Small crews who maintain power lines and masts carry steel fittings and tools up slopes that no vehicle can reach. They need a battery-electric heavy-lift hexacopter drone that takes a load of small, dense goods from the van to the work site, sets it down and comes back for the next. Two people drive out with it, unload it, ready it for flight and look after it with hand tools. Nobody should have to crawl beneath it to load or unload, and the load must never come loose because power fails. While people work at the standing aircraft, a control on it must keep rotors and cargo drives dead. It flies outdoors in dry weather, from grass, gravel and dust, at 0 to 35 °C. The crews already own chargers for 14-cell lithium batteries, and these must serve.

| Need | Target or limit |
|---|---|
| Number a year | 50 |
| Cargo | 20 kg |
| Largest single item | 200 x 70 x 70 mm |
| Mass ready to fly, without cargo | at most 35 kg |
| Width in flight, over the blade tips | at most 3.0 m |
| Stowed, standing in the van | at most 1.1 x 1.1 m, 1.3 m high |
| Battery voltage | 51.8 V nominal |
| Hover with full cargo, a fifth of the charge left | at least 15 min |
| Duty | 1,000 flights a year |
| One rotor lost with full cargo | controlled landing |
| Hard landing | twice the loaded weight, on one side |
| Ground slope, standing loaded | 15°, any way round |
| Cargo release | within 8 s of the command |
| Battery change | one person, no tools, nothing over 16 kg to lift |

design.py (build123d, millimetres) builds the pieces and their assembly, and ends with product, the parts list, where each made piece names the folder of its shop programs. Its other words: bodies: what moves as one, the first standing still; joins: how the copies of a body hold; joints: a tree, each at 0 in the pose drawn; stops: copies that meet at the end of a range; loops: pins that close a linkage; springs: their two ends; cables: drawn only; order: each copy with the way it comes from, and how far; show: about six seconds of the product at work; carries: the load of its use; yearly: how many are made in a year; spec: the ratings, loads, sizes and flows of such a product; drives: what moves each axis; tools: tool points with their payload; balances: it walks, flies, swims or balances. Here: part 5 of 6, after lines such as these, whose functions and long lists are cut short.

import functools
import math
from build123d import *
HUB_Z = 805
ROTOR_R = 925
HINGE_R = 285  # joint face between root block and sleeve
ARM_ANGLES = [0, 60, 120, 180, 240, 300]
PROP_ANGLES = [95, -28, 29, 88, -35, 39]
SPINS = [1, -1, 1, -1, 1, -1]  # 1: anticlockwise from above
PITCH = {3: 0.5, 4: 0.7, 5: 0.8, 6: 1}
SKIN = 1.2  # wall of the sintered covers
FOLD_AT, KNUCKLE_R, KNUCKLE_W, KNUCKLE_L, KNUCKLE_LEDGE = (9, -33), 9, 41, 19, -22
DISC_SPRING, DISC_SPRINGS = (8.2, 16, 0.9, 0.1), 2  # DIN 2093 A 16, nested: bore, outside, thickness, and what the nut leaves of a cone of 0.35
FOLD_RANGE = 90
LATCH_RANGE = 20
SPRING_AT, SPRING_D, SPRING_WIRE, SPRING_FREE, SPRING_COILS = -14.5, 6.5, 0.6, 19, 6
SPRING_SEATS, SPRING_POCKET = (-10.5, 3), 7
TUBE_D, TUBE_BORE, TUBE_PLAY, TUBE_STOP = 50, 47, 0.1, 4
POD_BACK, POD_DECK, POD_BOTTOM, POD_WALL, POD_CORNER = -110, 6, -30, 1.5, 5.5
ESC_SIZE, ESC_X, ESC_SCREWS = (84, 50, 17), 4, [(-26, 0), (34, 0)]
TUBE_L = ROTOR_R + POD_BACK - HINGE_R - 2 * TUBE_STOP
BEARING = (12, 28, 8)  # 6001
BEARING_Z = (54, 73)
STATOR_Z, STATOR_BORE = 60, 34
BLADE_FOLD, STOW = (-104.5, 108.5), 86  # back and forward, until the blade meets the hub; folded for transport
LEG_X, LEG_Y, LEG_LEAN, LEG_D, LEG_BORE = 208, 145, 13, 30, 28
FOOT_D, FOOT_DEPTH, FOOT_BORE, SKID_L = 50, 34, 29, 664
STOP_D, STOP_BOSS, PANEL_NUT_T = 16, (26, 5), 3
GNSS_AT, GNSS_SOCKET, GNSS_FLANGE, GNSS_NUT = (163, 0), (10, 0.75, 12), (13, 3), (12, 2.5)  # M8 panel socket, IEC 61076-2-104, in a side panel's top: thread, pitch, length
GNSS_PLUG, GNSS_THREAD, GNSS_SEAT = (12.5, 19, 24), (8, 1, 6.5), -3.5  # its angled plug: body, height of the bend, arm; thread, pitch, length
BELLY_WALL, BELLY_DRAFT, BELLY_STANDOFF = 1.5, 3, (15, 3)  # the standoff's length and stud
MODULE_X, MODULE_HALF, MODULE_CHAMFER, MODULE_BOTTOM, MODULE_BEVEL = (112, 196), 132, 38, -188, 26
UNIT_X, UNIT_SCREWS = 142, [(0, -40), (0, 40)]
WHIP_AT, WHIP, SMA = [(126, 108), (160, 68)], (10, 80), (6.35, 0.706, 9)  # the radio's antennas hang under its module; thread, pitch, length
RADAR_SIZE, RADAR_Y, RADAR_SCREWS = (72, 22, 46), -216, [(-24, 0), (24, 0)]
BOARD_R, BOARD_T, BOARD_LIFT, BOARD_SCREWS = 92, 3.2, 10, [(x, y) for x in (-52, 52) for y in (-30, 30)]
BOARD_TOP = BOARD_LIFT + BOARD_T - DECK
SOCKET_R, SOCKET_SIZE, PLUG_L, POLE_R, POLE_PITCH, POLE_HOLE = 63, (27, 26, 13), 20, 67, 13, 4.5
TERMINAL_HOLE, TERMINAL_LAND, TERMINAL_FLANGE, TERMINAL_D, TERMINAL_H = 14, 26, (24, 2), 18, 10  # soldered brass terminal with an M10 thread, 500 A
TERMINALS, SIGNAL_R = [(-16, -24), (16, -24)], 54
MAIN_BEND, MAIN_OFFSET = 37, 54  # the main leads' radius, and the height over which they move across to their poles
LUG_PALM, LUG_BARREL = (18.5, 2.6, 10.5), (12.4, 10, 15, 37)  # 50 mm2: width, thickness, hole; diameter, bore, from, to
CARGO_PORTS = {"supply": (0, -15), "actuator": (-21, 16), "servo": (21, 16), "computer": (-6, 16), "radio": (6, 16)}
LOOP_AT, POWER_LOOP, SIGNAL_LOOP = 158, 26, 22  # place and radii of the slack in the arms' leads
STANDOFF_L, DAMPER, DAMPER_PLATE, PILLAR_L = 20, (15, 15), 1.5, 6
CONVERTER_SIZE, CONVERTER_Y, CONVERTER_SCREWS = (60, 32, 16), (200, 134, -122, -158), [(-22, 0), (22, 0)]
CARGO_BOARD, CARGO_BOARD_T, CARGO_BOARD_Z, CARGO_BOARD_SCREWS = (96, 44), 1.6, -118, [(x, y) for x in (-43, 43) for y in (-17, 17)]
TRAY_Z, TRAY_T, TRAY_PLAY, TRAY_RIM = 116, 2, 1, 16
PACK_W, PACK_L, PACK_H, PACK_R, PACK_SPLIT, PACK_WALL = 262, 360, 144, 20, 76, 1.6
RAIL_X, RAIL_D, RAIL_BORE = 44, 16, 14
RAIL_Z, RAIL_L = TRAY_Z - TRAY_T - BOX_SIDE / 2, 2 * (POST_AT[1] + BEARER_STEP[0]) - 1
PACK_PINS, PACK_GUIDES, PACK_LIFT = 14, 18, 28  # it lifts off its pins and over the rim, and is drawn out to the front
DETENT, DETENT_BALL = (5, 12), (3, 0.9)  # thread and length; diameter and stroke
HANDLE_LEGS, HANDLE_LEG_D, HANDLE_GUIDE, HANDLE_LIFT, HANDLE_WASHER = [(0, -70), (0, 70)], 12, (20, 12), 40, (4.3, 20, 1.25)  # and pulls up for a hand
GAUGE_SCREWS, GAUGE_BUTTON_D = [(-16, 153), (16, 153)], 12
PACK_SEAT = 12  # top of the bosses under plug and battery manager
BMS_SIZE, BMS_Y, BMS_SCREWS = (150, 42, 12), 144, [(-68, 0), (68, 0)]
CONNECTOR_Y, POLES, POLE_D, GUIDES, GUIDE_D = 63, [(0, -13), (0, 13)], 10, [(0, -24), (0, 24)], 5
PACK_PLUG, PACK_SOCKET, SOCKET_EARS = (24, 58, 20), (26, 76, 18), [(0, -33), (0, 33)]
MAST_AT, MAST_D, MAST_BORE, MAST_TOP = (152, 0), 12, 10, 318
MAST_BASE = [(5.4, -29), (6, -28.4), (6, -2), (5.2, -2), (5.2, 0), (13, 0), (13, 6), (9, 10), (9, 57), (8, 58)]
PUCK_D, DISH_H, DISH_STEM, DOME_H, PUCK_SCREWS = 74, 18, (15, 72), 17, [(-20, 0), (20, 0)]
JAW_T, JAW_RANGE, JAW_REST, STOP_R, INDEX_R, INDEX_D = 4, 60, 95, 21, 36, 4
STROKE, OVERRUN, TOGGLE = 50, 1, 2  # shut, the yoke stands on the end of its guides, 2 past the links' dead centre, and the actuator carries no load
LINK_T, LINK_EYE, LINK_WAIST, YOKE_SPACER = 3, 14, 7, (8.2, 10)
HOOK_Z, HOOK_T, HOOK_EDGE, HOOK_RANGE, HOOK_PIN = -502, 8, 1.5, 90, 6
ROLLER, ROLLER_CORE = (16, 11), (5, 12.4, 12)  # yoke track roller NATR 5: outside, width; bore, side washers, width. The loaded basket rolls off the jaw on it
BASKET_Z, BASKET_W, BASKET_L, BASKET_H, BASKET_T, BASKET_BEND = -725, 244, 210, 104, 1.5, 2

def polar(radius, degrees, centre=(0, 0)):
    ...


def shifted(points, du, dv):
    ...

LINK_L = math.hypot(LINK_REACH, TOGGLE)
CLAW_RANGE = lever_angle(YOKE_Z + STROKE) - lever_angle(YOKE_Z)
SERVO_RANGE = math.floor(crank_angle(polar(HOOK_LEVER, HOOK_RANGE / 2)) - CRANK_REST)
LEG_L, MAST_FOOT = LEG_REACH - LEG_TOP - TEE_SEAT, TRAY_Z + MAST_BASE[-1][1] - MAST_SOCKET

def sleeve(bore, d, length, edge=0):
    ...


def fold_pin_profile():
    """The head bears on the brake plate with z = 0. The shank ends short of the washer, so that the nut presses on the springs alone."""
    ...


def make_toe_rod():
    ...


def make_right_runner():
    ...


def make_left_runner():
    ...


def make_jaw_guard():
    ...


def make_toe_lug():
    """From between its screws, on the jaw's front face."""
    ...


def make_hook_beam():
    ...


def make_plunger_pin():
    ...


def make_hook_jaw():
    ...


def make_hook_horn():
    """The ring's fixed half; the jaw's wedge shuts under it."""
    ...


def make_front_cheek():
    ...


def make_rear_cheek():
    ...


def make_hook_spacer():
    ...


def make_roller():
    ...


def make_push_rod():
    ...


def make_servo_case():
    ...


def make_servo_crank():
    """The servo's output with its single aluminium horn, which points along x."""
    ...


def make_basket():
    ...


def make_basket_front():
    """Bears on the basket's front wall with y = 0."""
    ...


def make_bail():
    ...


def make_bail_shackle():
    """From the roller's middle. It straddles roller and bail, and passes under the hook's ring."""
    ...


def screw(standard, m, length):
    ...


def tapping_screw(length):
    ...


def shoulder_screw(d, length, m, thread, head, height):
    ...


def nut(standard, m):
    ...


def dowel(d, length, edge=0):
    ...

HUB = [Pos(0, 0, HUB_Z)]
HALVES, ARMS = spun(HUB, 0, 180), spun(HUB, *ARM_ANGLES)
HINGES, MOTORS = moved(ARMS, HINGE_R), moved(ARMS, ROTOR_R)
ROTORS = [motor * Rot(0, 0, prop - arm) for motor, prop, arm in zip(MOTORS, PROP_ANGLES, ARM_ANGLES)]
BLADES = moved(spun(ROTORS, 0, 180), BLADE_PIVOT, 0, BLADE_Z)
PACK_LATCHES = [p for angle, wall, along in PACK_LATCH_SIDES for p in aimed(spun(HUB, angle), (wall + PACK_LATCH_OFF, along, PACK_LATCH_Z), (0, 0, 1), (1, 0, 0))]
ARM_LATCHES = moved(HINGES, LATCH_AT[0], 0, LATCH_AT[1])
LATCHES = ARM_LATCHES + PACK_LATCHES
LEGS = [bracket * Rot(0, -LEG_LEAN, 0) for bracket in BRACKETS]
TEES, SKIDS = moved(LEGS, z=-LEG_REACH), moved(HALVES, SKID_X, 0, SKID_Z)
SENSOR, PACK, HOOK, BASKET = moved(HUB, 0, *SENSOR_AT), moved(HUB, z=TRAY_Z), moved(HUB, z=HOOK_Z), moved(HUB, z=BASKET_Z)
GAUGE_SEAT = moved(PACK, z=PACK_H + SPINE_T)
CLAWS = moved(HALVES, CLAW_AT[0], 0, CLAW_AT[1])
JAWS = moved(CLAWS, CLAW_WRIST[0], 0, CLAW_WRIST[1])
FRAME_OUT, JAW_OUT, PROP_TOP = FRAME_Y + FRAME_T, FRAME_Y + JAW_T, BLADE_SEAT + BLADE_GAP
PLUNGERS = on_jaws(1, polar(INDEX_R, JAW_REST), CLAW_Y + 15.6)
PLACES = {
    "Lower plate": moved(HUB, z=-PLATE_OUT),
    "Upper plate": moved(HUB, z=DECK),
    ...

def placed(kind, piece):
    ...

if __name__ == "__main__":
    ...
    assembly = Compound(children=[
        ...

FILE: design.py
        *placed("Plunger pin", make_plunger_pin()),  # Plunger pin
        *placed("Plunger nut", nut("ISO4035", 8)),  # Plunger nut
        *placed("Toe rod", make_toe_rod()),  # Toe rod
        *placed("Toe screw", screw("ISO7380", 6, 16)),  # Toe screw
        *placed("Right runner", make_right_runner()),  # Right runner
        *placed("Left runner", make_left_runner()),  # Left runner
        *placed("Toe lug", make_toe_lug()),  # Toe lug
        *placed("Toe lug screw", tapping_screw(16)),  # Toe lug screw
        *placed("Jaw guard", make_jaw_guard()),  # Jaw guard
        *placed("Guard screw", tapping_screw(16)),  # Guard screw
        *placed("Hook beam", make_hook_beam()),  # Hook beam
        *placed("Beam screw", screw("ISO4762", 5, 12)),  # Beam screw
        *placed("Rear cheek", make_rear_cheek()),  # Rear cheek
        *placed("Front cheek", make_front_cheek()),  # Front cheek
        *placed("Cheek bolt", screw("ISO4762", 5, 22)),  # Cheek bolt
        *placed("Hook horn", make_hook_horn()),  # Hook horn
        *placed("Horn screw", screw("ISO7380", 4, 20)),  # Horn screw
        *placed("Hook jaw", make_hook_jaw()),  # Hook jaw
        *placed("Hook pivot", shoulder_screw(6, 16, 5, 9.5, 10, 4.5)),  # Hook pivot
        *placed("Hook pivot nut", nut("ISO4035", 5)),  # Hook pivot nut
        *placed("Hook spacer", make_hook_spacer()),  # Hook spacer
        *placed("Jaw pin", dowel(3, 10)),  # Jaw pin
        *placed("Crank pin", dowel(3, 8)),  # Crank pin
        *placed("Crank stop", dowel(3, 8)),  # Crank stop
        *placed("Push rod", make_push_rod()),  # Push rod
        *placed("Servo case", make_servo_case()),  # Servo case
        *placed("Servo crank", make_servo_crank()),  # Servo crank
        *placed("Servo screw", screw("ISO7380", 3, 8)),  # Servo screw
        *placed("Basket", make_basket()),  # Basket
        *placed("Basket front", make_basket_front()),  # Basket front
        *placed("Basket screw", tapping_screw(9.5)),  # Basket screw
        *placed("Bail", make_bail()),  # Bail
        *placed("Bail screw", screw("ISO7380", 4, 12)),  # Bail screw
        *placed("Bail nut", nut("ISO10511", 4)),  # Bail nut
        *placed("Bail roller", make_roller()),  # Bail roller
        *placed("Roller core", sleeve(*ROLLER_CORE)),  # Roller core
        *placed("Bail shackle", make_bail_shackle()),  # Bail shackle
        *placed("Bail stud", screw("ISO7380", 5, 30)),  # Bail stud
        *placed("Stud nut", nut("ISO10511", 5)),  # Stud nut
    ])


# ---- Pieces
AL6061, AL7075, AL5052, STAINLESS = "aluminium 6061-T6", "aluminium 7075-T6", "aluminium 5052-H32", "stainless steel 303"
BLACK, RED, DYED, CARBON = "#1b1b1d anodised", "#c8201a anodised", "#232325 plastic", "#262628 plastic"
FRAMELESS = "frameless outrunner motor 96 x 16, 36 slots, 40 poles, 105 rpm/V, 14S, 44 A, 82 A peak, potted winding"
ACTUATOR = "mini linear actuator 12 V 2 A, 300 N, 10 mm/s, stroke 50, self-locking, with end switches and position output"
SERVO = "sealed serial bus servo 40 x 20, 12 V 4 A, 270 deg, 5.4 N m, reports its angle, with aluminium horn"
TRACK_ROLLER = "yoke track roller NATR 5 on needle rollers, sealed, 5 x 16 x 12"
PLUNGER = "index plunger M8x1, pin 4, travel 4, no rest position"
BALL_PLUNGER = "ball plunger M5x12 with heavy spring, 15 to 22 N, ball 3, stroke 0.9"
BUFFER = "waisted silicone gel mount 15 x 15 M4, stud 10 mm and tapped hole, 0.8 N/mm along and 0.25 N/mm across"


def made(folder, material, finish=BLACK, **more):
    return {"folder": folder, "material": material, "finish": finish, **more}


def bought(name, material, finish, grams, **more):
    return {"bought": name, "material": material, "finish": finish, "grams": grams, **more}


def black(name):
    return {"bought": name, "finish": "blackened steel"}


def bright(name):
    return {"bought": name, "finish": "zinc steel"}


def thread(d, pitch, start, end, male=False, at=(0, 0)):
    return [{"male": male, "d": d, "pitch": pitch, "from": [*at, start], "to": [*at, end]}]


def tapped(centres, m, depth):
    return [t for c in centres for t in thread(m, PITCH[m], 0, depth, at=c)]


PIECES = {
    "Lower plate": made("lower_plate", AL6061),
    "Upper plate": made("upper_plate", AL6061),
    "Plate spacer": made("plate_spacer", AL6061),
    "Post spacer": made("post_spacer", AL6061),
    "Lower plate screw": black("ISO7380 M4x10"),
    "Upper plate screw": black("ISO7380 M4x10"),
    "Post spacer screw": black("ISO7380 M5x12"),
    "Frame dowel": {"bought": "ISO2338 4x8"},
    "Upper dowel": {"bought": "ISO2338 4x12"},
    "Root block": made("root_block", AL7075),
    "Hinge sleeve": made("hinge_sleeve", AL7075),
    "Fold bush": bought("plain bush 8 x 10 x 15, plastic", "filled pa6 with solid lubricant", "dark grey plastic", 0.6),
    "Fold lining": bought("friction washer 8.2 x 17 x 1, moulded brake lining, friction 0.35", "phenolic laminate", "dark grey", 0.35),
    "Brake plate": made("brake_plate", "stainless steel 304", "stainless steel"),
    "Fold pin": made("fold_pin", "alloy steel 42CrMo4", "zinc steel", threads=thread(6, 1, fold_pin_profile()[2][1], fold_pin_profile()[0][1], male=True)),
    "Fold spring": bought("disc spring DIN 2093 A, 16 x 8.2 x 0.9, 1.25 high when free, 1010 N", "stainless spring steel 301", "stainless steel", 1.05),
    "Fold washer": black("ISO7089 M6"),
    "Fold nut": black("ISO10511 M6"),
    "Latch lever": made("latch_lever", AL7075, RED),
    "Latch spring": made("latch_spring", "stainless steel 304", "stainless steel"),
    "Latch pivot": {"bought": "ISO2338 5x20"},
    "Arm catch pin": {"bought": "ISO2338 5x20"},
    "Arm tube": bought(f"carbon fibre tube {TUBE_D} x {TUBE_BORE} with an insulating outer glass ply, cut to {TUBE_L} and drilled", "carbon fibre", CARBON, 185),
    "Collar screw": black("ISO4762 M4x20"),
    "Locating screw": bright("ISO7380 M3x5"),
    "Motor pod": made("pod", AL6061),
    "Pod lid": made("pod_lid", AL5052),
    "Pod lid screw": black("ISO7380 M3x8"),
    "Speed controller": bought("FOC speed controller 14S, 100 V power stage, 80 A, 120 A peak, potted IP67, pulse input and speed output", "aluminium", BLACK, 125, threads=tapped(shifted(ESC_SCREWS, -ESC_X, 0), 3, 8)),
    "Controller screw": black("ISO7380 M3x8"),
    "Arm lamp": bought("LED position lamp 8 mm, 12 V 0.5 W", "PC", "white plastic", 3),
    "Pod plug": bought("rubber blanking plug 20 mm", "rubber EPDM", "#c8201a plastic", 3),
    "Motor base": made("motor_base", AL6061),
    "Motor ring": made("motor_ring", AL6061, RED),
    "Motor screw": bright("ISO7380 M4x12"),
    "Bearing outer ring": {"bought": "BEARING 6001"},
    "Bearing inner ring": {"bought": "BEARING 6001"},
    "Outer spacer": made("outer_spacer", AL6061, "aluminium"),
    "Inner spacer": made("inner_spacer", STAINLESS, "stainless steel"),
    "Bearing circlip": bought("bore circlip DIN 472 28 x 1.2, groove 29.4 x 1.3", "spring steel", "blackened steel", 1.8, flexible=True),
    "Stator core": bought(FRAMELESS, "electrical steel M270-35A", "steel", 275),
    "Stator winding": bought(FRAMELESS, "copper", "copper", 170),
    "Motor bell": made("motor_bell", AL6061),
    "Magnet ring": bought(FRAMELESS, "steel with NdFeB magnets", "nickel", 168),
    "Motor shaft": made("motor_shaft", STAINLESS, "stainless steel"),
    "Shaft washer": bought("thick washer DIN 7349 M5, 5.3 x 15 x 2", "mild steel", "zinc steel", 2.4),
    "Shaft screw": black("ISO4762 M5x12"),
    "Propeller hub": made("propeller_hub", AL7075),
    "Propeller plate": made("propeller_plate", AL7075),
    "Propeller screw": black("ISO4762 M4x35"),
    "Blade screw": bright("ISO4762 M6x25"),
    "Blade bush": made("blade_bush", STAINLESS, "stainless steel"),
    "Blade spring washer": {"bought": "DIN137 M8"},
    "Lower blade washer": black("ISO7089 M8"),
    "Upper blade washer": bought("ptfe washer M8, 8.4 x 16 x 1.6", "ptfe", "black plastic", 0.5),
    "Left-hand blade": bought("folding propeller blade 32 x 11, left-hand, with a solid root, in matched pairs", "carbon-filled nylon", "#3c3c3e plastic", 79),
    "Right-hand blade": bought("folding propeller blade 32 x 11, right-hand, with a solid root, in matched pairs", "carbon-filled nylon", "#3c3c3e plastic", 79),
    "Leg bracket": made("leg_bracket", AL6061),
    "Leg screw": black("ISO4762 M4x12"),
    "Leg tube": bought(f"carbon fibre tube {LEG_D} x {LEG_BORE}, cut to {LEG_L:.0f}", "carbon fibre", CARBON, 108),
    "Skid tee": made("tee", "PA12", DYED),
    "Tee washer": black("ISO7089 M4"),
    "Tee screw": black("ISO4762 M4x20"),
    "Tee nut": black("ISO10511 M4"),
    "Skid tube": bought(f"carbon fibre tube {LEG_D} x {LEG_BORE}, cut to {SKID_L}", "carbon fibre", CARBON, 94),
    "Skid foot": made("skid_foot", "rubber EPDM", "black rubber"),
    "Left side panel": made("left_side_panel", "PA12", DYED),
    "Right side panel": made("right_side_panel", "PA12", DYED),
    "Tail panel": made("tail_panel", "PA12", DYED),
    "Nose panel": made("nose_panel", "PA12", DYED),
    "Panel screw": black("ISO4762 M4x16"),
    "GNSS socket": bought("sealed M8 panel socket, A-coded, with four contacts for 3 A", "brass", "nickel", 6.3,
                          threads=thread(*GNSS_SOCKET[:2], 0, -GNSS_SOCKET[2], male=True) + thread(*GNSS_THREAD[:2], GNSS_FLANGE[1], GNSS_SEAT - 0.5)),
    "GNSS socket nut": bought("panel nut M10x0.75, 12 across flats", "brass", "nickel", 1, threads=thread(*GNSS_SOCKET[:2], 0, GNSS_NUT[1])),
    "GNSS plug": bought("sealed M8 elbow plug, A-coded, with four pins for 3 A", "PA6", "black plastic", 6, threads=thread(*GNSS_THREAD[:2], GNSS_THREAD[2], 0, male=True)),
    "Hub lid": made("hub_lid", "PA12", DYED),
    "Duct gasket": made("duct_gasket", "foam", "dark grey"),
    "Shoulder cover": made("shoulder", "PA12", DYED),
    "Shoulder cover screw": black("TAPPING 3.5x16"),
    "Belly half": made("belly_half", "ABS", DYED),
    "Belly standoff": bought("male-female hexagon standoff M3 x 15 + 3, 5.5 across flats, aluminium", "aluminium", "aluminium", 0.9, threads=thread(3, 0.5, -0.5, -BELLY_STANDOFF[1], male=True) + thread(3, 0.5, BELLY_STANDOFF[0], BELLY_STANDOFF[0] / 4)),
    "Belly screw": black("ISO7380 M3x6"),
    "Side module": made("side_module", "PA12", DYED),
    "Module screw": black("TAPPING 3.5x16"),
    "Radio": bought("control, video and telemetry radio 2.4 GHz with Ethernet, 12 V 8 W", "aluminium", BLACK, 130, threads=tapped(UNIT_SCREWS, 3, 8)),
    "Radio antenna": bought("dipole antenna 2.4 GHz with SMA bulkhead stud and coaxial lead", "ABS", "black plastic", 11, threads=thread(*SMA[:2], 0, SMA[2], male=True)),
    "Radio antenna nut": bought("SMA panel nut 1/4-36, 9 across flats", "brass", "nickel", 0.6, threads=thread(*SMA[:2], 0, 2)),

    "Computer": bought("mission computer with camera inputs and Ethernet, 12 V 15 W", "aluminium", BLACK, 260, threads=tapped(UNIT_SCREWS, 3, 8)),
    "Unit screw": black("ISO7380 M3x8"),
    "Sensor bracket": made("sensor_bracket", AL5052),
    "Sensor housing": made("sensor_housing", "PA12", DYED),
    "Sensor screw": black("TAPPING 3.5x13"),
    "Camera": bought("camera module 22 x 22 with M12 lens, 5 V 1 W", "ABS", "black plastic", 12),
    "Camera window": bought("glass window 20 x 1.5, coated", "glass", "clear", 1.2),
    "Sensor lamp": bought("LED position lamp 8 mm, 12 V 0.5 W", "PC", "white plastic", 3),
    "Sensor grommet": bought("push-in cable grommet for a 16 mm hole, 2 mm panel, 10 mm bore", "rubber EPDM", "black rubber", 1.4),
    "Radar": bought("obstacle radar 77 GHz, 12 V 3 W, CAN with terminator", "ABS", "black plastic", 85, threads=tapped(RADAR_SCREWS, 4, 8)),
    "Radar screw": black("ISO7380 M4x10"),
    "Grommet": bought("push-in cable grommet for a 12 mm hole, 2 mm panel, 6 mm cable", "rubber EPDM", "black rubber", 1),
    "Board spacer": bought("aluminium round spacer M4 x 10, plain, outside 8", "aluminium", "aluminium", 1),
    "Board screw": black("ISO7380 M4x20"),
    "Power board": made("power_board", "FR4", "green"),
    "Power terminal": bought("solder-in power terminal M10 for a 14 mm hole, 500 A", "brass", "nickel", 18.5, threads=thread(10, 1.5, TERMINAL_H, -BOARD_T)),
    "Cable lug": bought("tubular cable lug 50 mm2 M10, tinned, with heat-shrink sleeve", "copper", "nickel", 16.5),
    "Terminal bolt": black("ISO7380 M10x12"),
    "Arm socket": bought("keyed board socket, two 7 mm pins, 75 A, 150 A peak", "PA6", "yellow plastic", 13),
    "Motor fuse": bought("telecom fuse 10 x 38, 70 A, 170 V DC, breaks 100 kA, with solder feet", "phenolic laminate", "dark grey", 8),
    "Arm plug": bought("keyed cable plug, two 7 mm sleeves, 75 A, 150 A peak", "PA6", "yellow plastic", 11),
    "Standoff": bought("hexagon standoff M4 x 20, female-female, 7 across flats, brass", "brass", "brass", 5.6, threads=thread(4, 0.7, 0, STANDOFF_L / 2) + thread(4, 0.7, STANDOFF_L, STANDOFF_L / 2)),
    "Damper foot": bought(BUFFER, "zinc steel", "zinc steel", 2.9, threads=thread(4, 0.7, 0, -10, male=True)),
    "Damper rubber": bought(BUFFER, "silicone rubber gel", "black", 1.2),
    "Damper cap": bought(BUFFER, "zinc steel", "zinc steel", 2.3, threads=thread(4, 0.7, DAMPER[1], DAMPER[1] - 4)),
    "Avionics tray": made("avionics_tray", AL5052),
    "Avionics screw": black("ISO7380 M4x5"),
    "Autopilot": bought("autopilot with three IMUs, barometer, two CAN ports, eight PWM outputs, two stop inputs and two supply inputs, 5 V 3 W", "aluminium", "orange paint", 75),
    "Payload converter": bought("potted DC-DC converter, 100 V in, 12 V 8 A", "aluminium", BLACK, 45, threads=tapped(CONVERTER_SCREWS, 3, 8)),
    "Servo converter": bought("potted DC-DC converter, 100 V in, 12 V 8 A", "aluminium", BLACK, 45, threads=tapped(CONVERTER_SCREWS, 3, 8)),
    "Avionics converter": bought("potted DC-DC converter, 100 V in, 5.3 V 5 A", "aluminium", BLACK, 45, threads=tapped(CONVERTER_SCREWS, 3, 8)),
    "Converter screw": black("ISO7380 M3x8"),
    "Stop button": bought("sealed latching stop button M16x1, red, two normally closed contacts that open by force, 3 A", "stainless steel 304", "#c8201a paint", 18, threads=thread(STOP_D, 1, 0, -15, male=True)),
    "Stop button nut": bought("panel nut M16x1, 19 across flats", "brass", "nickel", 2.8, threads=thread(STOP_D, 1, 0, PANEL_NUT_T)),
    "Tray post": made("tray_post", AL6061),
    "Tray bearer": made("tray_bearer", AL6061),
    "Tray rail": bought(f"carbon fibre tube {RAIL_D} x {RAIL_BORE}, cut to {RAIL_L}", "carbon fibre", CARBON, 30),
    "Tray beam": made("tray_beam", AL6061),
    "Battery tray": made("tray", AL5052),
    "Tray screw": bright("ISO4762 M5x100"),
    "Latch keeper": made("latch_keeper", AL7075),
    "Keeper screw": black("ISO7380 M4x8"),
    "Detent body": bought(BALL_PLUNGER, "stainless steel 303", "stainless steel", 1.4, threads=thread(5, 0.8, 0, -DETENT[1], male=True)),
    "Detent ball": bought(BALL_PLUNGER, "bearing steel 100Cr6", "steel", 0.11),
    "Battery socket": bought("sealed blind-mate power socket, two 10 mm pins, two guide pins and signal contacts, 350 A, 600 A for 60 s", "PA6-GF30 with brass inserts", "black plastic", 80, threads=tapped(SOCKET_EARS, 3, -8)),
    "Socket screw": black("ISO7380 M3x8"),
    "Mast base": made("mast_base", AL6061, BLACK, threads=thread(12, 1, MAST_BASE[2][1], MAST_BASE[0][1], male=True)),
    "Mast spacer": made("mast_spacer", AL6061, "aluminium"),
    "Mast nut": black("ISO4035 M12x1"),
    "Mast tube": bought(f"carbon fibre tube {MAST_D} x {MAST_BORE}, cut to {MAST_TOP - MAST_FOOT}", "carbon fibre", CARBON, 10),
    "Antenna dish": made("antenna_dish", "PA12", DYED),
    "Antenna": bought("RTK GNSS receiver with compass, 74 mm, 5 V 1 W, CAN", "ASA", "white plastic", 60, threads=tapped(PUCK_SCREWS, 3, 6)),
    "Antenna screw": black("ISO7380 M3x8"),
    "Battery tub": made("battery_tub", "PA12", DYED),
    "Battery lid": made("battery_lid", "PA12", DYED),
    "Battery catch pin": {"bought": "ISO2338 5x20"},
    "Battery spine": made("battery_spine", AL5052),
    "Spine screw": black("TAPPING 3.5x13"),
    "Battery hoop": made("battery_hoop", AL5052),
    "Hoop screw": bright("TAPPING 3.5x13"),
    "Battery handle": made("battery_handle", "PA12", DYED),
    "Handle washer": bought("mudguard washer M4, 4.3 x 20 x 1.25", "mild steel", "zinc steel", 2.9),
    "Handle screw": black("TAPPING 3.5x16"),
    "Gauge housing": made("gauge_housing", "PA12", DYED),
    "Gauge screw": black("TAPPING 3.5x13"),
    "Battery button": bought("sealed power button M12x0.75 with charge gauge ring, red, 2 A", "stainless steel 304", "#c8201a paint", 7, threads=thread(GAUGE_BUTTON_D, 0.75, 0, -10, male=True)),
    "Battery button nut": bought("panel nut M12x0.75, 14 across flats", "brass", "nickel", 1.4, threads=thread(GAUGE_BUTTON_D, 0.75, 0, PANEL_NUT_T)),
    "Cell pack": bought("semi-solid lithium pouch pack 14S 51.8 V 32 Ah, 5 C, 10 C peak, with balance lead and thermistor", "lithium polymer", "silver paint", 6300),
    "Cell pad": made("cell_pad", "foam", "dark grey"),
    "Cell mat": made("cell_mat", "foam", "dark grey"),
    "Side pad": made("side_pad", "foam", "dark grey"),
    "Battery manager": bought("battery management and protection unit 14S, 250 A, 500 A peak, with fuse, switch, current shunt and CAN", "aluminium", "aluminium", 150),
    "Manager screw": black("TAPPING 3.5x9.5"),
    "Battery plug": bought("floating blind-mate power plug, two 10 mm sleeves and signal contacts, 350 A, 600 A for 60 s", "PA6-GF30", "black plastic", 70),
    "Plug grommet": bought("soft mounting grommet for a 10 mm hole, 2.5 mm panel, 5 mm bore, 30 shore a", "rubber EPDM", "black rubber", 0.8),
    "Plug sleeve": bought("flanged spacer for a mounting grommet, 3.7 x 5 x 8.5, flange 12", "brass", "nickel", 1.5),
    "Plug screw": black("TAPPING 3.5x19"),
    "Cargo frame": made("cargo_frame", AL5052),
    "Frame brace": made("frame_brace", AL5052),
    "Brace screw": black("ISO7380 M4x12"),
    "Brace nut": black("ISO10511 M4"),
    "Cargo bolt": black("ISO4762 M6x20"),
    "Cargo nut": black("ISO10511 M6"),
    "Cargo tie": made("cargo_tie", AL5052),
    "Tie screw": black("ISO7380 M4x6"),
    "Board pillar": bought("male-female hexagon standoff M3 x 6 + 6, 5.5 across flats, brass", "brass", "brass", 1.4, threads=thread(3, 0.5, -0.75, -6, male=True) + thread(3, 0.5, PILLAR_L, 1.5)),
    "Cargo board": made("cargo_board", "FR4", "green"),
    "Cargo board screw": black("ISO7380 M3x5"),
    "Claw bush": bought("flanged plain bush 8 x 10 x 5.5, flange 15, plastic", "filled pa6 with solid lubricant", "dark grey plastic", 0.35),
    "Claw pivot": bought("shoulder screw 8 x 10, M6, ISO 7379, 12.9", "alloy steel 12.9", "blackened steel", 11.1, threads=thread(6, 1, -2.6, -11, male=True)),
    "Claw arm": made("claw_arm", AL6061),
    "Claw rod": made("claw_rod", AL6061),
    "Claw screw": black("ISO7380 M6x16"),
    "Claw cover": made("claw_cover", "PA12", DYED),
    "Claw cover screw": black("TAPPING 3.5x13"),
    "Lever pin": made("lever_pin", AL7075),
    "Claw link": made("claw_link", "phosphor bronze", "bronze"),
    "Yoke spacer": made("yoke_spacer", AL6061, "aluminium"),
    "Yoke pin": made("yoke_pin", AL7075),
    "Yoke clip": {"bought": "DIN6799 6", "flexible": True},
    "Actuator case": bought(ACTUATOR, "aluminium", BLACK, 122),
    "Actuator rod": bought(ACTUATOR, "aluminium", "aluminium", 28),
    "Claw jaw": made("claw_jaw", AL6061),
    "Jaw bush": bought("flanged plain bush 8 x 10 x 5.5, flange 15, plastic", "filled pa6 with solid lubricant", "dark grey plastic", 0.35),
    "Jaw pivot": bought("shoulder screw 8 x 10, M6, ISO 7379, 12.9", "alloy steel 12.9", "blackened steel", 11.1, threads=thread(6, 1, -2.6, -11, male=True)),
    "Jaw washer": bought("large or penny washer ISO7093 M8, 24 x 2, zinc steel", "mild steel", "zinc steel", 6.2),
    "Jaw stop screw": black("ISO4762 M5x10"),
    "Plunger body": bought(PLUNGER, "zinc steel", "zinc steel", 6, threads=thread(8, 1, -1, -15, male=True)),
    "Plunger pin": bought(PLUNGER, "steel pin, blackened, with a pa6 knob", "black", 6),
    "Plunger nut": black("ISO4035 M8x1"),
    "Toe rod": made("toe_rod", AL6061),
    "Toe screw": black("ISO7380 M6x16"),
    "Right runner": made("right_runner", "PA12", DYED),
    "Left runner": made("left_runner", "PA12", DYED),
    "Toe lug": made("toe_lug", "PA12", DYED),
    "Toe lug screw": black("TAPPING 3.5x16"),
    "Jaw guard": made("jaw_guard", "PA12", DYED),
    "Guard screw": black("TAPPING 3.5x16"),
    "Hook beam": made("hook_beam", AL6061),
    "Beam screw": black("ISO4762 M5x12"),
    "Rear cheek": made("rear_cheek", AL6061),
    "Front cheek": made("front_cheek", AL6061),
    "Cheek bolt": black("ISO4762 M5x22"),
    "Hook horn": made("hook_horn", AL7075, RED),
    "Horn screw": black("ISO7380 M4x20"),
    "Hook jaw": made("hook_jaw", AL7075, RED),
    "Hook pivot": bought("shoulder screw 6 x 16, M5, ISO 7379, 12.9", "alloy steel 12.9", "blackened steel", 7.3, threads=thread(5, 0.8, -2.4, -9.5, male=True)),
    "Hook pivot nut": black("ISO4035 M5"),
    "Hook spacer": made("hook_spacer", "phosphor bronze", "bronze"),
    "Jaw pin": bought("hardened dowel pin 3 m6 x 10, ISO 8734", "bearing steel 100Cr6", "steel", 0.55),
    "Crank pin": bought("hardened dowel pin 3 m6 x 8, ISO 8734", "bearing steel 100Cr6", "steel", 0.44),
    "Crank stop": bought("hardened dowel pin 3 m6 x 8, ISO 8734", "bearing steel 100Cr6", "steel", 0.44),
    "Push rod": made("push_rod", "stainless steel 304", "stainless steel"),
    "Servo case": bought(SERVO, "pa6, glass-filled", "black plastic", 77.8),
    "Servo crank": bought(SERVO, "aluminium", BLACK, 3.2),
    "Servo screw": black("ISO7380 M3x8"),
    "Basket": made("basket", AL5052),
    "Basket front": made("basket_front", "PA12", DYED),
    "Basket screw": black("TAPPING 3.5x9.5"),
    "Bail": made("bail", AL5052),
    "Bail screw": black("ISO7380 M4x12"),
    "Bail nut": black("ISO10511 M4"),
    "Bail roller": bought(TRACK_ROLLER, "bearing steel 100Cr6", "blackened steel", 7),
    "Roller core": bought(TRACK_ROLLER, "bearing steel 100Cr6", "blackened steel", 7),
    "Bail shackle": made("bail_shackle", AL7075),
    "Bail stud": black("ISO7380 M5x30"),
    "Stud nut": black("ISO10511 M5"),
}


def names(kinds, part=0, of=1):
    """The copies of these kinds (a list with commas), or those on one of several like limbs."""
    return [f"{kind}-{k + 1}" for kind in kinds.split(", ") for k in range(len(PLACES[kind])) if k * of // len(PLACES[kind]) == part]


def point(frame, *xyz):
    return [round(v, 3) for v in (frame * Pos(*xyz)).position]


def way(frame, *xyz):
    return [round(v, 5) for v in ((frame * Pos(*xyz)).position - frame.position).normalized()]


def place_of(copy):
    kind, number = copy.rsplit("-", 1)
    return PLACES[kind][int(number) - 1]


def nearest(copy, kinds):
    return min(names(kinds), key=lambda other: (place_of(other).position - place_of(copy).position).length)


def pairs(first, second, how):
    """Joins each copy of the first kind to the copy of the second that it belongs to."""
    a, b = names(first), names(second)
    return [[copy, b[k * len(b) // len(a)], how] for k, copy in enumerate(a)]


SIX, SIDES = range(len(ARMS)), ("right", "left")
BLADE_NAMES = [f"{'Right' if SPINS[k // 2] > 0 else 'Left'}-hand blade-{SPINS[:k // 2].count(SPINS[k // 2]) * 2 + k % 2 + 1}" for k in range(len(BLADES))]
PACK_SIDES, LINK_NAMES = (*SIDES, "rear"), ("right rear link", "right front link", "left front link", "left rear link")
LATCH_NAMES = [f"arm latch {k + 1}" for k in SIX] + [f"{side} battery latch" for side in PACK_SIDES]

# ---- What moves as one
BODIES = {
    "frame": names("Lower plate"),
    **{f"arm {k + 1}": names("Hinge sleeve, Fold bush, Fold lining, Arm catch pin, Arm tube, Collar screw, Locating screw, Motor pod, Pod lid, Pod lid screw, Speed controller, Controller screw, Arm lamp, "
                             "Pod plug, Motor base, Motor ring, Motor screw, Bearing outer ring, Outer spacer, Bearing circlip, Stator core, Stator winding", k, 6) for k in SIX},
    **{f"rotor {k + 1}": names("Motor bell, Magnet ring, Motor shaft, Bearing inner ring, Inner spacer, Shaft washer, Shaft screw, Propeller hub, Propeller plate, Propeller screw, "
                               "Blade screw, Blade bush, Blade spring washer, Lower blade washer, Upper blade washer", k, 6) for k in SIX},
    **{f"blade {k + 1}": [copy] for k, copy in enumerate(BLADE_NAMES)},
    **{name: [f"Latch lever-{k + 1}"] for k, name in enumerate(LATCH_NAMES)},
    "battery": names("Battery tub, Battery lid, Battery catch pin, Battery spine, Spine screw, Battery hoop, Hoop screw, Gauge housing, Gauge screw, Battery button, Battery button nut, Cell pack, Cell pad, "
                     "Cell mat, Side pad, Battery manager, Manager screw, Battery plug, Plug grommet, Plug sleeve, Plug screw"),
    "handle": names("Battery handle, Handle washer, Handle screw"),
    **{f"{side} detent": [f"Detent ball-{k + 1}"] for k, side in enumerate(PACK_SIDES)},
    "yoke": names("Actuator rod") + names("Yoke pin, Yoke clip, Yoke spacer", 1, 2),
    **{name: [f"Claw link-{k + 1}"] for k, name in enumerate(LINK_NAMES)},
    **{f"{side} claw": names("Claw arm, Claw rod, Claw screw, Claw cover, Claw cover screw, Lever pin, Claw pivot, Jaw pivot, Jaw washer", k, 2) for k, side in enumerate(SIDES)},
    **{f"{side} jaw": names("Claw jaw, Jaw bush, Jaw stop screw, Plunger body, Plunger nut, Toe rod, Toe screw, Toe lug, Toe lug screw, Jaw guard, Guard screw", k, 2)
       + names(f"{side.title()} runner") for k, side in enumerate(SIDES)},
    **{f"{side} plunger": names("Plunger pin", k, 2) for k, side in enumerate(SIDES)},
    "crank": names("Servo crank, Crank pin"),
    "push rod": names("Push rod"),
    "hook": names("Hook jaw, Jaw pin"),
    "basket": names("Basket, Basket front, Basket screw, Bail, Bail screw, Bail nut, Roller core, Bail shackle, Bail stud, Stud nut"),
    "roller": names("Bail roller"),
}

# Every screw that goes into metal is set with threadlocker.
JOINS = [
    *pairs("Fold bush", "Hinge sleeve", "press"), *pairs("Fold lining", "Hinge sleeve", "glue"), *pairs("Arm catch pin", "Hinge sleeve", "glue"), *pairs("Latch pivot", "Root block, Latch keeper", "glue"),
    *[[dowel_, nearest(dowel_, "Root block, Leg bracket"), "glue"] for dowel_ in names("Frame dowel, Upper dowel")],
    *pairs("Arm tube", "Hinge sleeve", "clamp"), *pairs("Arm tube", "Motor pod", "clamp"), *pairs("Arm lamp", "Motor pod", "glue"),
    *pairs("Pod plug", "Motor pod", "snap"), *pairs("Grommet", "Lower plate", "snap"), *pairs("Sensor grommet", "Sensor bracket", "snap"),
    *pairs("Motor ring", "Motor base", "glue"), *pairs("Bearing outer ring", "Motor base", "press"), *pairs("Stator core", "Motor base", "glue"),
    *pairs("Magnet ring", "Motor bell", "glue"), *pairs("Motor shaft", "Motor bell", "press"),
    *pairs("Leg tube", "Leg bracket", "clamp"), *pairs("Leg tube", "Skid tee", "glue"), *pairs("Skid foot", "Skid tube", "press"),
    *[[f"Skid tee-{k + 1}", f"Skid tube-{k % 2 + 1}", "glue"] for k in range(len(TEES))],
    *pairs("Camera", "Sensor housing", "glue"), *pairs("Camera window", "Sensor housing", "glue"), *pairs("Sensor lamp", "Sensor housing", "glue"),
    *pairs("Arm socket", "Power board", "solder"), *pairs("Power terminal", "Power board", "solder"), *pairs("Motor fuse", "Power board", "solder"),
    *pairs("Arm plug", "Arm socket", "press"),  # pushed in by hand and held by its sprung contacts
    *pairs("Autopilot", "Avionics tray", "glue"),  # on double-sided foam tape
    *[[rail, seat, "glue"] for rail in names("Tray rail") for seat in names("Tray bearer, Tray beam")],
    *pairs("Mast tube", "Mast base", "glue"), *pairs("Antenna dish", "Mast tube", "glue"),
    *pairs("Battery catch pin", "Battery tub", "glue"), *pairs("Cell pad", "Battery lid", "glue"), *pairs("Cell mat, Side pad", "Battery tub", "glue"),
    *pairs("Plug grommet", "Battery plug", "snap"), *pairs("Duct gasket", "Hub lid", "glue"),
    *pairs("Claw bush", "Cargo frame", "press"), *pairs("Jaw bush", "Claw jaw", "press"), *pairs("Jaw pin", "Hook jaw", "press"), *pairs("Crank pin", "Servo crank", "glue"),
    *pairs("Crank stop", "Front cheek", "press"),
]


# ---- Axes
def joint(name, on, frame, axis, travel=None, kind="hinge", moves=None, **more):
    return {"name": name, "type": kind, "on": on, "moves": moves or name, "at": point(frame, 0, 0, 0), "axis": way(frame, *axis), **({"range": list(travel)} if travel else {}), **more}


def stowed(k):
    """Before an arm folds down, its latch is pressed, its rotor stands across it and the blades point inboard."""
    return {LATCH_NAMES[k]: LATCH_RANGE, f"rotor {k + 1}": (ARM_ANGLES[k] + 90 - PROP_ANGLES[k]) * SPINS[k] % 360, f"blade {2 * k + 1}": STOW * SPINS[k], f"blade {2 * k + 2}": -STOW * SPINS[k]}


UP, OPENING = (0, 0, 1), (0, -1, 0)
JOINTS = [
    *[joint(name, "frame", frame, OPENING, (0, LATCH_RANGE)) for name, frame in zip(LATCH_NAMES, ARM_LATCHES)],
    *[joint(f"{side} detent", "frame", PLACES["Detent ball"][k], (0, 0, -1), (0, DETENT_BALL[1]), "slide") for k, side in enumerate(PACK_SIDES)],
    *[joint(f"{side} battery latch", "frame", PACK_LATCHES[k], OPENING, (0, LATCH_RANGE), after={f"{side} detent": DETENT_BALL[1]},
            holds_by=[f"Detent ball-{k + 1}", f"Latch lever-{len(ARMS) + k + 1}"]) for k, side in enumerate(PACK_SIDES)],
    *[joint(f"fold {k + 1}", "frame", HINGES[k] * Pos(FOLD_AT[0], 0, FOLD_AT[1]), (0, 1, 0), (0, FOLD_RANGE), moves=f"arm {k + 1}", after=stowed(k),
            holds_by=names("Latch lever", k, len(LATCHES)) + names("Arm catch pin", k, 6)) for k in SIX],
    *[joint(f"rotor {k + 1}", f"arm {k + 1}", ROTORS[k] * Pos(0, 0, BEARING_Z[0] + BEARING[2]), (0, 0, SPINS[k])) for k in SIX],
    *[joint(f"blade {k + 1}", f"rotor {k // 2 + 1}", frame, (0, 0, SPINS[k // 2]), BLADE_FOLD, holds_by=[f"Upper blade washer-{k + 1}", BLADE_NAMES[k]]) for k, frame in enumerate(BLADES)],
    # The latches are clicked open one by one. Then the battery is lifted by its handle, off its pins and over the tray's rim, and drawn out to the front
    joint("battery", "frame", PACK[0], UP, (0, PACK_PINS - 2), "slide", lifts_off=True, holds_by="hand", after={name: LATCH_RANGE for name in LATCH_NAMES[6:]}),
    joint("handle", "battery", GAUGE_SEAT[0], UP, (0, HANDLE_LIFT), "slide", holds_by="hand"),
    joint("cradle", "frame", PLACES["Actuator rod"][0], UP, (0, STROKE), "slide", moves="yoke"),
    *[joint(name, "yoke", frame * Pos(0, 0, LINK_T / 2), UP) for name, frame in zip(LINK_NAMES, PLACES["Claw link"])],
    *[joint(f"{side} claw", "frame", CLAWS[k], OPENING, (0, CLAW_RANGE)) for k, side in enumerate(SIDES)],
    *[joint(f"{side} jaw", f"{side} claw", JAWS[k], OPENING, (0, JAW_RANGE), after={f"{side} plunger": 4, "cradle": STROKE},
            holds_by=[f"Plunger pin-{k + 1}", f"Claw arm-{2 * k + 1}"]) for k, side in enumerate(SIDES)],
    *[joint(f"{side} plunger", f"{side} jaw", PLUNGERS[k], UP, (0, 4), "slide") for k, side in enumerate(SIDES)],
    joint("release", "frame", PLACES["Servo crank"][0], UP, (0, SERVO_RANGE), moves="crank"),
    joint("push rod", "crank", PLACES["Crank pin"][0] * Pos(0, 0, LINK_T / 2), (0, 0, -1)),
    joint("hook", "frame", HOOK[0], OPENING, (0, HOOK_RANGE)),
    # The basket is slid along the runners of the shut claws from behind, up to their stops, and the hook lifts it off them. Let go, it falls free; no slide guides it
    joint("drop", "frame", BASKET[0], (0, 0, -1), (0, HUB_Z + BASKET_Z), "slide", moves="basket", comes_out=True, after={"cradle": STROKE, "release": SERVO_RANGE},
          holds_by="load"),
    joint("roller", "basket", PLACES["Bail roller"][0] * Pos(0, 0, ROLLER[1] / 2), UP),
]
LOOPS = [
    *[{"between": [name, f"{SIDES[k // 2]} claw"], "at": point(PLACES["Claw link"][k], LINK_L, 0, LINK_T / 2), "axis": [0, 1, 0]} for k, name in enumerate(LINK_NAMES)],
    {"between": ["push rod", "hook"], "at": point(PLACES["Jaw pin"][0], 0, 0, LINK_T / 2), "axis": [0, 1, 0]},
]
STOPS = [
    *[{"joint": f"fold {k + 1}", "at": at, "between": names("Hinge sleeve, Root block", k, 6)} for k in SIX for at in (0, FOLD_RANGE)],
    *[{"joint": f"{side} jaw", "at": at, "between": [f"Jaw stop screw-{2 * k + 1}", f"Claw arm-{3 * k + 1}"]} for k, side in enumerate(SIDES) for at in (0, JAW_RANGE)],
    {"joint": "cradle", "at": 0, "between": ["Yoke pin-2", "Cargo frame-1"]},
    {"joint": "release", "at": 0, "between": ["Push rod-1", "Crank stop-1"]},
    {"joint": "handle", "at": 0, "between": ["Battery handle-1", "Battery spine-1"]},
    {"joint": "handle", "at": HANDLE_LIFT, "between": ["Handle washer-1", "Battery lid-1"]},
]
SPRINGS = [{"copy": f"Latch spring-{k + 1}", "from": ["frame", point(frame, SPRING_AT, 0, SPRING_SEATS[0])], "to": [name, point(frame, SPRING_AT, 0, SPRING_SEATS[1])]}
           for k, (name, frame) in enumerate(zip(LATCH_NAMES, LATCHES))]
DRIVES = [
    # 0.091 N m per ampere. At 60 kg a rotor hovers with 98 N at 2950 rpm and 3.8 N m; it gives 190 N at 4100 rpm and 7.3 N m.
    *[{"joint": f"rotor {k + 1}", "by": names("Stator core, Magnet ring", k, 6), "rated": 4, "peak": 7.5, "speed": 24600} for k in SIX],
    {"joint": "cradle", "by": names("Actuator case, Actuator rod"), "rated": 200, "peak": 300, "speed": 10, "brake": True},
    {"joint": "release", "by": names("Servo case, Servo crank"), "rated": 1.8, "peak": 5.4, "speed": 350},
]


# ---- Order of assembly
def put(kinds, toward=UP, travel=40, part=0, of=1, **more):
    """Steps that bring copies in from one of their own directions; those that come the same way share a step."""
    steps = {}
    for copy in names(kinds, part, of):
        steps.setdefault(tuple(way(place_of(copy), *toward)), []).append(copy)
    return [{"put": copies, "from": list(direction), "travel": travel, **more} for direction, copies in steps.items()]


def unit_of(kinds, toward=UP, travel=40, part=0, of=1):
    """The parts of one bought unit go in together."""
    copies = names(kinds, part, of)
    return [{"put": copies, "from": way(place_of(copies[0]), *toward), "travel": travel}]


def group(name, steps, direction, travel):
    return [{"group": name, "steps": [step for some in steps for step in some]}, {"put": [f"@{name}"], "from": list(direction), "travel": travel}]


DOWN, OUT, IN, FRONT, BACK = (0, 0, -1), (1, 0, 0), (-1, 0, 0), (0, -1, 0), (0, 1, 0)


def motor_steps(k):
    one, lower, upper = dict(part=k, of=6), dict(part=2 * k, of=12), dict(part=2 * k + 1, of=12)
    bearing = "Bearing outer ring, Bearing inner ring"
    return [
        *group(f"motor base {k + 1}", [put("Motor base", **one), unit_of(bearing, DOWN, 90, **upper), put("Outer spacer", DOWN, 80, **one), put("Inner spacer", DOWN, 80, **one),
                                       unit_of(bearing, DOWN, 70, **lower), put("Bearing circlip", DOWN, 60, **one), unit_of("Stator core, Stator winding", **one)], UP, 40),
        *put("Motor screw", UP, 100, **one), *put("Motor ring", UP, 50, **one),
        *group(f"bell {k + 1}", [put("Motor bell", **one), put("Magnet ring", DOWN, **one), put("Motor shaft", UP, 80, **one)], UP, 50),
        *put("Shaft washer", UP, 100, **one), *put("Shaft screw", UP, 110, **one),
    ]


def arm_steps(k):
    one = dict(part=k, of=6)
    return [
        *group(f"arm {k + 1}", [
            put("Motor pod", **one), put("Arm lamp", **one), put("Pod plug", **one), motor_steps(k),
            group(f"pod lid {k + 1}", [put("Pod lid", **one), put("Speed controller", **one), put("Controller screw", **one)], DOWN, 40), put("Pod lid screw", **one),
            put("Arm tube", DOWN, 70, **one),
            group(f"sleeve {k + 1}", [put("Hinge sleeve", **one), put("Fold bush", **one), put("Fold lining", **one), put("Arm catch pin", **one)], way(ARMS[k], *IN), 70),
            put("Locating screw", **one), put("Collar screw", **one)], way(ARMS[k], *OUT), 60),
        *straight(names("Brake plate", **one), DOWN, 30), *put("Fold pin", UP, 90, **one),
        *[step for j in range(DISC_SPRINGS) for step in put("Fold spring", UP, 15, DISC_SPRINGS * k + j, DISC_SPRINGS * len(SIX))], *put("Fold washer", UP, 15, **one), *put("Fold nut", UP, 15, **one),
        {"put": names("Arm plug", **one), "path": [[48 * v for v in way(ARMS[k], *OUT)], [0, 0, 150]]},
    ]


def propeller_steps(k):
    one = dict(part=k, of=6)
    return [*put("Propeller hub", **one), *put("Blade bush", **one), *put("Blade spring washer", **one), *put("Lower blade washer", **one),
            {"put": BLADE_NAMES[2 * k: 2 * k + 2], "from": list(UP), "travel": 40},
            *put("Upper blade washer", **one), *put("Propeller plate", **one), *put("Propeller screw", **one), *put("Blade screw", **one)]


def straight(copies, direction, travel):
    return [{"put": copies, "from": list(direction), "travel": travel}]


def dowelled(kinds):
    """Each of these gets its lower dowels, and is then set on the lower plate, where they locate it."""
    own = lambda copy: [pin for pin in names("Frame dowel") if nearest(pin, kinds) == copy]
    return [step for copy in names(kinds) for step in group(copy.lower(), [straight([copy], UP, 10), *(straight([pin], way(place_of(pin), *UP), 10) for pin in own(copy))], UP, 100)]


HOOK_STEPS = [
    put("Rear cheek"), put("Hook beam", FRONT, 90), unit_of("Servo case, Servo crank", DOWN, 40), put("Servo screw"), put("Hook horn", FRONT), put("Hook jaw", FRONT),
    put("Jaw pin, Crank pin", DOWN), put("Push rod", DOWN), put("Hook spacer", DOWN), group("front cheek", [put("Front cheek"), put("Crank stop")], FRONT, 70),
    put("Cheek bolt, Horn screw, Hook pivot", UP, 70), put("Hook pivot nut"),
]
CRADLE_STEPS = [
    put("Cargo frame", part=0, of=2), put("Claw bush", part=0, of=2), put("Board pillar"), put("Cargo board"), put("Cargo board screw"), put("Yoke pin", DOWN, 150),
    straight(names("Claw arm")[0::2], FRONT, 150), straight(names("Claw rod, Lever pin, Claw cover"), FRONT, 150), straight(names("Yoke clip")[0::2], IN, 16),
    straight(["Claw link-1"], FRONT, 140), straight(["Claw link-4"], FRONT, 140), straight(names("Yoke spacer")[0::2], FRONT, 140),
    straight(names("Actuator case, Actuator rod"), FRONT, 90), straight(names("Yoke spacer")[1::2], FRONT, 90),
    straight(names("Frame brace"), FRONT, 150), put("Brace screw", part=0, of=2), put("Brace nut", UP, 12, 0, 2),
    straight(["Claw link-2"], FRONT, 30), straight(["Claw link-3"], FRONT, 30), straight(names("Yoke clip")[1::2], IN, 16),
    straight(names("Claw arm")[1::2], FRONT, 30), put("Claw screw, Claw cover screw"), group("hook", HOOK_STEPS, FRONT, 150),
    group("front frame", [put("Cargo frame", part=1, of=2), put("Claw bush", part=1, of=2)], FRONT, 40), put("Beam screw, Claw pivot"),
    put("Brace screw", part=1, of=2), put("Brace nut", UP, 12, 1, 2),
    group("right rear jaw", [straight(["Claw jaw-1"], UP, 10), put("Jaw bush", part=0, of=4)], BACK, 30),
    group("left rear jaw", [straight(["Claw jaw-3"], UP, 10), put("Jaw bush", part=2, of=4)], BACK, 30),
    [{"put": names(f"{side.title()} runner"), "path": [[inward, 0, 0], [0, -240, 0]]} for side, inward in zip(SIDES, (-60, 60))], straight(names("Toe rod, Jaw guard"), FRONT, 180),
    group("right front jaw", [straight(["Claw jaw-2"], UP, 10), put("Jaw bush", part=1, of=4)], FRONT, 75),
    group("left front jaw", [straight(["Claw jaw-4"], UP, 10), put("Jaw bush", part=3, of=4)], FRONT, 75),
    put("Jaw washer"), put("Jaw pivot"), put("Jaw stop screw, Toe screw, Guard screw"), put("Toe lug", FRONT), put("Toe lug screw", UP, 20),
    put("Plunger nut"), *[unit_of("Plunger body, Plunger pin", UP, 40, k, 2) for k in (0, 1)],
]
BATTERY_STEPS = [
    put("Battery tub"), put("Battery catch pin"), group("plug", [put("Battery plug"), put("Plug grommet")], UP, 90), put("Plug sleeve", UP, 90), put("Battery manager", UP, 90),
    put("Plug screw, Manager screw", UP, 90), put("Cell mat", UP, 90), put("Side pad", UP, 20), put("Cell pack", UP, 90),
    group("battery lid", [put("Battery lid"), put("Cell pad", UP, 80), put("Battery spine", UP, 140), put("Battery hoop", UP, 130), put("Battery handle", UP, 70), put("Handle washer"), put("Handle screw")], UP, 140),
    put("Spine screw"), put("Hoop screw"), group("gauge", [put("Gauge housing"), put("Battery button"), put("Battery button nut")], UP, 30), put("Gauge screw"),
]
ORDER = [step for steps in [
    put("Lower plate"), put("Grommet"), dowelled("Root block, Leg bracket"), put("Plate spacer, Post spacer", UP, 100), put("Lower plate screw, Post spacer screw"),
    put("Board spacer"), group("power board", [put("Power board"), put("Power terminal"), put("Arm socket"), put("Motor fuse")], UP, 80), put("Standoff", UP, 60), put("Board screw"),
    put("Cable lug"), put("Terminal bolt"), put("Battery socket"),
    put("Payload converter, Servo converter, Avionics converter, Radar", UP, 80), put("Converter screw"),
    group("cradle", CRADLE_STEPS, DOWN, 40), put("Cargo tie", UP, 80), put("Cargo bolt", UP, 90), put("Cargo nut", UP, 20),
    put("Belly standoff"), [{"put": [copy], "path": [[0, side * 75, 0], [0, 0, -10], [0, side * 130, 0]]} for copy, side in zip(names("Belly half"), (-1, 1))], put("Belly screw", UP, 140),
    group("right module", [put("Side module", part=0, of=2), put("Radio antenna", DOWN), put("Radio antenna nut"), put("Radio", UP, 170), put("Unit screw", part=0, of=2)], DOWN, 30),
    group("left module", [put("Side module", part=1, of=2), put("Computer", UP, 170), put("Unit screw", part=1, of=2)], DOWN, 30), put("Module screw", UP, 90),
    group("sensor", [put("Sensor housing"), put("Camera", DOWN, 70), put("Camera window"), put("Sensor lamp"), put("Sensor bracket", BACK), put("Sensor grommet"), put("Sensor screw")], DOWN, 40), put("Radar screw"),
    put("Upper plate", UP, 110), put("Upper plate screw, Tie screw"), put("Upper dowel"),
    *[group(f"{side} gear", [put("Skid tube", part=k, of=2), straight([f"Skid tee-{k + 1}"], way(HALVES[k], *FRONT), 240), straight([f"Skid tee-{k + 3}"], way(HALVES[k], *BACK), 240),
                             put("Skid foot", DOWN, 50, k, 2), straight(names("Leg tube")[k::2], way(LEGS[k], *UP), 80)], way(LEGS[k], *DOWN), 90) for k, side in enumerate(SIDES)],
    put("Tee washer"), put("Leg screw, Tee screw"), put("Tee nut"),
    *[arm_steps(k) for k in SIX],
    *[unit_of("Damper foot, Damper rubber, Damper cap", UP, 50, k, 4) for k in range(4)], [{"put": names("Avionics tray"), "path": [[0, 0, 30], [0, -20, 0], [0, 0, 100]]}],
    put("Avionics screw"), put("Autopilot"),
    *[group(f"GNSS panel {k + 1}", [put("Left side panel", part=k, of=2), put("GNSS socket", part=k, of=2), put("GNSS socket nut", part=k, of=2)], UP, 130) for k in (0, 1)],
    put("Right side panel, Nose panel", UP, 130), group("tail", [put("Tail panel"), put("Stop button"), put("Stop button nut")], BACK, 110), put("Panel screw", UP, 60),
    put("Hub lid", UP, 80), put("Duct gasket"), put("Shoulder cover", UP, 60), put("Shoulder cover screw"), put("Tray post", UP, 60),
    group("tray", [put("Battery tray"), put("Latch keeper", OUT), put("Keeper screw"),
                   group("tray frame", [put("Tray beam"), put("Mast spacer", OUT), put("Tray rail", UP, 240), put("Tray bearer", FRONT)], DOWN, 40),
                   put("Mast base"), put("Mast nut"), put("Mast tube"), put("Antenna dish", UP, 110), put("Antenna"), put("Antenna screw")], UP, 60), put("Tray screw", UP, 110), put("Socket screw"),
    [{"put": [copy], "path": [[0, 0, 8], [side * 60, 0, 0]]} for copy, side in zip(names("GNSS plug"), (1, -1))],
    [{"group": "battery", "steps": [step for steps in BATTERY_STEPS for step in steps]}, {"put": ["@battery"], "path": [[0, 0, PACK_LIFT], [0, -PACK_L - 60, 0]]}],
    put("Latch spring"), put("Latch lever"), put("Latch pivot", UP, 25), *[unit_of("Detent body, Detent ball", DOWN, 12, k, len(PACK_LATCHES)) for k in range(len(PACK_LATCHES))],
    group("basket", [put("Basket"), put("Basket front", FRONT), put("Basket screw"), put("Bail", UP, 60), put("Bail screw"), put("Bail nut", UP, 20)], BACK, 240),
    unit_of("Bail roller, Roller core"), [{"put": names("Bail shackle"), "path": [[0, 0, -32], [0, -60, 0], [0, 0, 20], [0, -200, 0]]}], put("Bail stud"), put("Stud nut", UP, 20),
    *[propeller_steps(k) for k in SIX],
] for step in steps]


# ---- Wiring
def cable(d, colour, *runs):
    """Each run: a body, a frame and the cable's way in it."""
    stops = [(body, Vector(point(frame, *p))) for body, frame, *points in runs for p in points]
    near = lambda k: stops[min(max(k, 0), len(stops) - 1)][1]
    heading = lambda k: sum(((near(j + 1) - near(j)).normalized() for j in (k - 1, k) if 0 <= j < len(stops) - 1), Vector()).normalized()
    return {"d": d, "finish": f"{colour} rubber", "through": [[body, list(p), [round(v, 4) for v in heading(k)]] for k, (body, p) in enumerate(stops)]}


def arm_cable(k, d, colour, y, z, r, start):
    """From the power board to a speed controller, with a loop in the hub that pays out 40 when the arm folds."""
    loop = [(LOOP_AT + r * math.sin(t), y * (1 + 0.15 * t) or 0.8 * (t - math.pi), -r * math.cos(t)) for t in (math.pi * q / 2 for q in range(5))]
    return cable(d, colour, ("frame", ARMS[k], *start, *loop, (HINGE_R - 60, 1.4 * y, z), (HINGE_R - 20, y, z)),
                 (f"arm {k + 1}", ARMS[k], (HINGE_R + 30, y, z), (ROTOR_R + POD_BACK - 30, y, z + 2)),
                 (f"arm {k + 1}", MOTORS[k], (POD_BACK, y, z + 2), (-72, y, z - 8), (ESC_X - ESC_SIZE[0] / 2, y, POD_BOTTOM + 6)))


def hub_cable(d, colour, *points):
    return cable(d, colour, ("frame", HUB[0], *points))


def main_lead(terminal, pole, colour):
    """Out of its lug, up through the avionics tray's notch in one bend of three diameters, and across to its pole."""
    (x, y), upright, low = terminal, CONNECTOR_Y + pole[1], LUG_Z + MAIN_BEND
    bend = [(x, *polar(MAIN_BEND, angle, (upright - MAIN_BEND, low))) for angle in range(-90, 1, 15)]
    offset_ = [(x * (1 + math.cos(math.pi * k / 6)) / 2, upright, low + MAIN_OFFSET * k / 6) for k in range(1, 7)]
    return hub_cable(12, colour, (x, y + LUG_BARREL[3] - 4, LUG_Z), *bend, *offset_, (0, upright, SOCKET_Z))


def gnss_leads(half, plug, socket):
    """From the antenna down the mast to its plug, and from the socket to the autopilot."""
    (x, y), (_, bend, arm), foot = MAST_AT, GNSS_PLUG, TRAY_Z + MAST_BASE[0][1]
    return [cable(4, "black", ("frame", half, (x, y, MAST_TOP + DISH_H), (x, y, MAST_TOP - 30), (x, y, TRAY_Z), *[(x, *polar(12, angle, (y + 12, foot))) for angle in range(180, 271, 30)]),
                  ("frame", plug, (arm + 22, 4, bend - 6), (arm + 6, 0, bend), (arm, 0, bend))),
            cable(3, "black", ("frame", socket, (0, 0, -GNSS_SOCKET[2]), (0, 0, -16), (-3.5, 0, -24.5), (-12, 0, -28)), ("frame", half, (62, 12, 46), (37, 0, 33)))]

def cargo_port(name):
    x, y = CARGO_PORTS[name]
    return x, FRAME_OUT + PILLAR_L + 6, CARGO_BOARD_Z - y


def pack_cable(d, colour, *points):
    return cable(d, colour, ("battery", PACK[0], *points))


PLUG_END, PIN_Z, SOCKET_Z = SOCKET_R + SOCKET_SIZE[0] + PLUG_L, BOARD_TOP + 6, TRAY_Z - TRAY_T - PACK_SOCKET[2]
UNIT_FLOOR, LUG_Z, BMS_TOP = MODULE_BOTTOM + SKIN, BOARD_TOP + TERMINAL_H + LUG_BARREL[0] / 2, PACK_SEAT + BMS_SIZE[2]

# Rails
#   51.8 V (58.8 full), 160 A in hover, 430 A peak: two 14S packs in parallel -> battery manager (fuse, shunt; switched by the battery's own button alone) -> 10 mm plug, 600 A peak
#     -> two 50 mm2 leads -> 500 A terminals -> power board, laid out for 470 A; its clamp holds surges under the 100 V of controllers and converters.
#     Each converter has a fuse that breaks 1500 A at 350 V DC
#     Each motor feed has a 70 A fuse under the board that breaks 100 kA at 170 V DC
#   12 V 8 A (payload converter), every branch behind a fuse of its own: computer with cameras and front lamps 3 A, on three contacts a pole; radar 0.75 A, radio 1.5 A, each arm's lamp 0.2 A
#   12 V 8 A (servo converter): cargo board alone, with fuses for actuator (3 A) and release servo (5 A); and a second fused feed for the radio, which takes either rail through a diode
#   5.3 V 5 A, twice (two avionics converters, each with its input at the autopilot): autopilot, both GNSS receivers; the cameras draw from the computer
# Loads
#   rotor motors, 44 A rated, 82 A peak: a speed controller in each pod; two 6 mm2 leads from a 150 A peak plug, three phase leads.
#     Each arm has its own pulse line and speed line to the autopilot, so that a fault in one signal lead stops one rotor only
#   cradle actuator, 2 A: H bridge on the cargo board, with one gate signal to each leg, so that none can short the rail; the board reads its current and position.
#     Release servo, 4 A: an 8.5 A plug on the cargo board, with a buffered half-duplex serial line on which it reports the shut hook. The hook opens under load only when the claws are open
#   GNSS receivers: the autopilot's first CAN port, each through a socket in a side panel. Its second is a line from the radar to the cargo board, ended at both,
#     with a stub through the battery's plug to the battery manager, which reports current, charge, cell voltages and temperature
#   cameras and front lamps: computer; computer to radio: Ethernet; radio: two coaxial leads to its antennas; both have a serial line to the autopilot and a link to the cargo board
#   stop button: two normally closed contacts, each with its own lead, feed the RUN line. Without RUN, transistors part all six pulse lines and the supplies of actuator and servo, whatever the software does.
#     Pressed or unplugged, it stops the drives. The autopilot reads each contact: with one lead broken it flies on and warns, and it arms only when both are closed.
#     With the rotors turning, the stop is the kill switch of the pilot's handset, which comes on the radio's own control line
CABLES = [
    *[arm_cable(k, 5.5, colour, side * POLE_PITCH / 2, -9, POWER_LOOP, [(PLUG_END, side * POLE_PITCH / 2, BOARD_TOP + SOCKET_SIZE[2] / 2)]) for k in SIX for side, colour in ((-1, "red"), (1, "black"))],
    *[arm_cable(k, 4, "grey", 0, -3, SIGNAL_LOOP, [(SIGNAL_R, 0, PIN_Z), (SOCKET_R + 15, 0, -2), (PLUG_END, 0, -4)]) for k in SIX],
    *[cable(4, "black", (f"arm {k + 1}", MOTORS[k], (32, y, POD_BOTTOM + ESC_SIZE[2] - 4), (35, y, 20), (38, y, STATOR_Z - 4))) for k in SIX for y in (-5, 0, 5)],
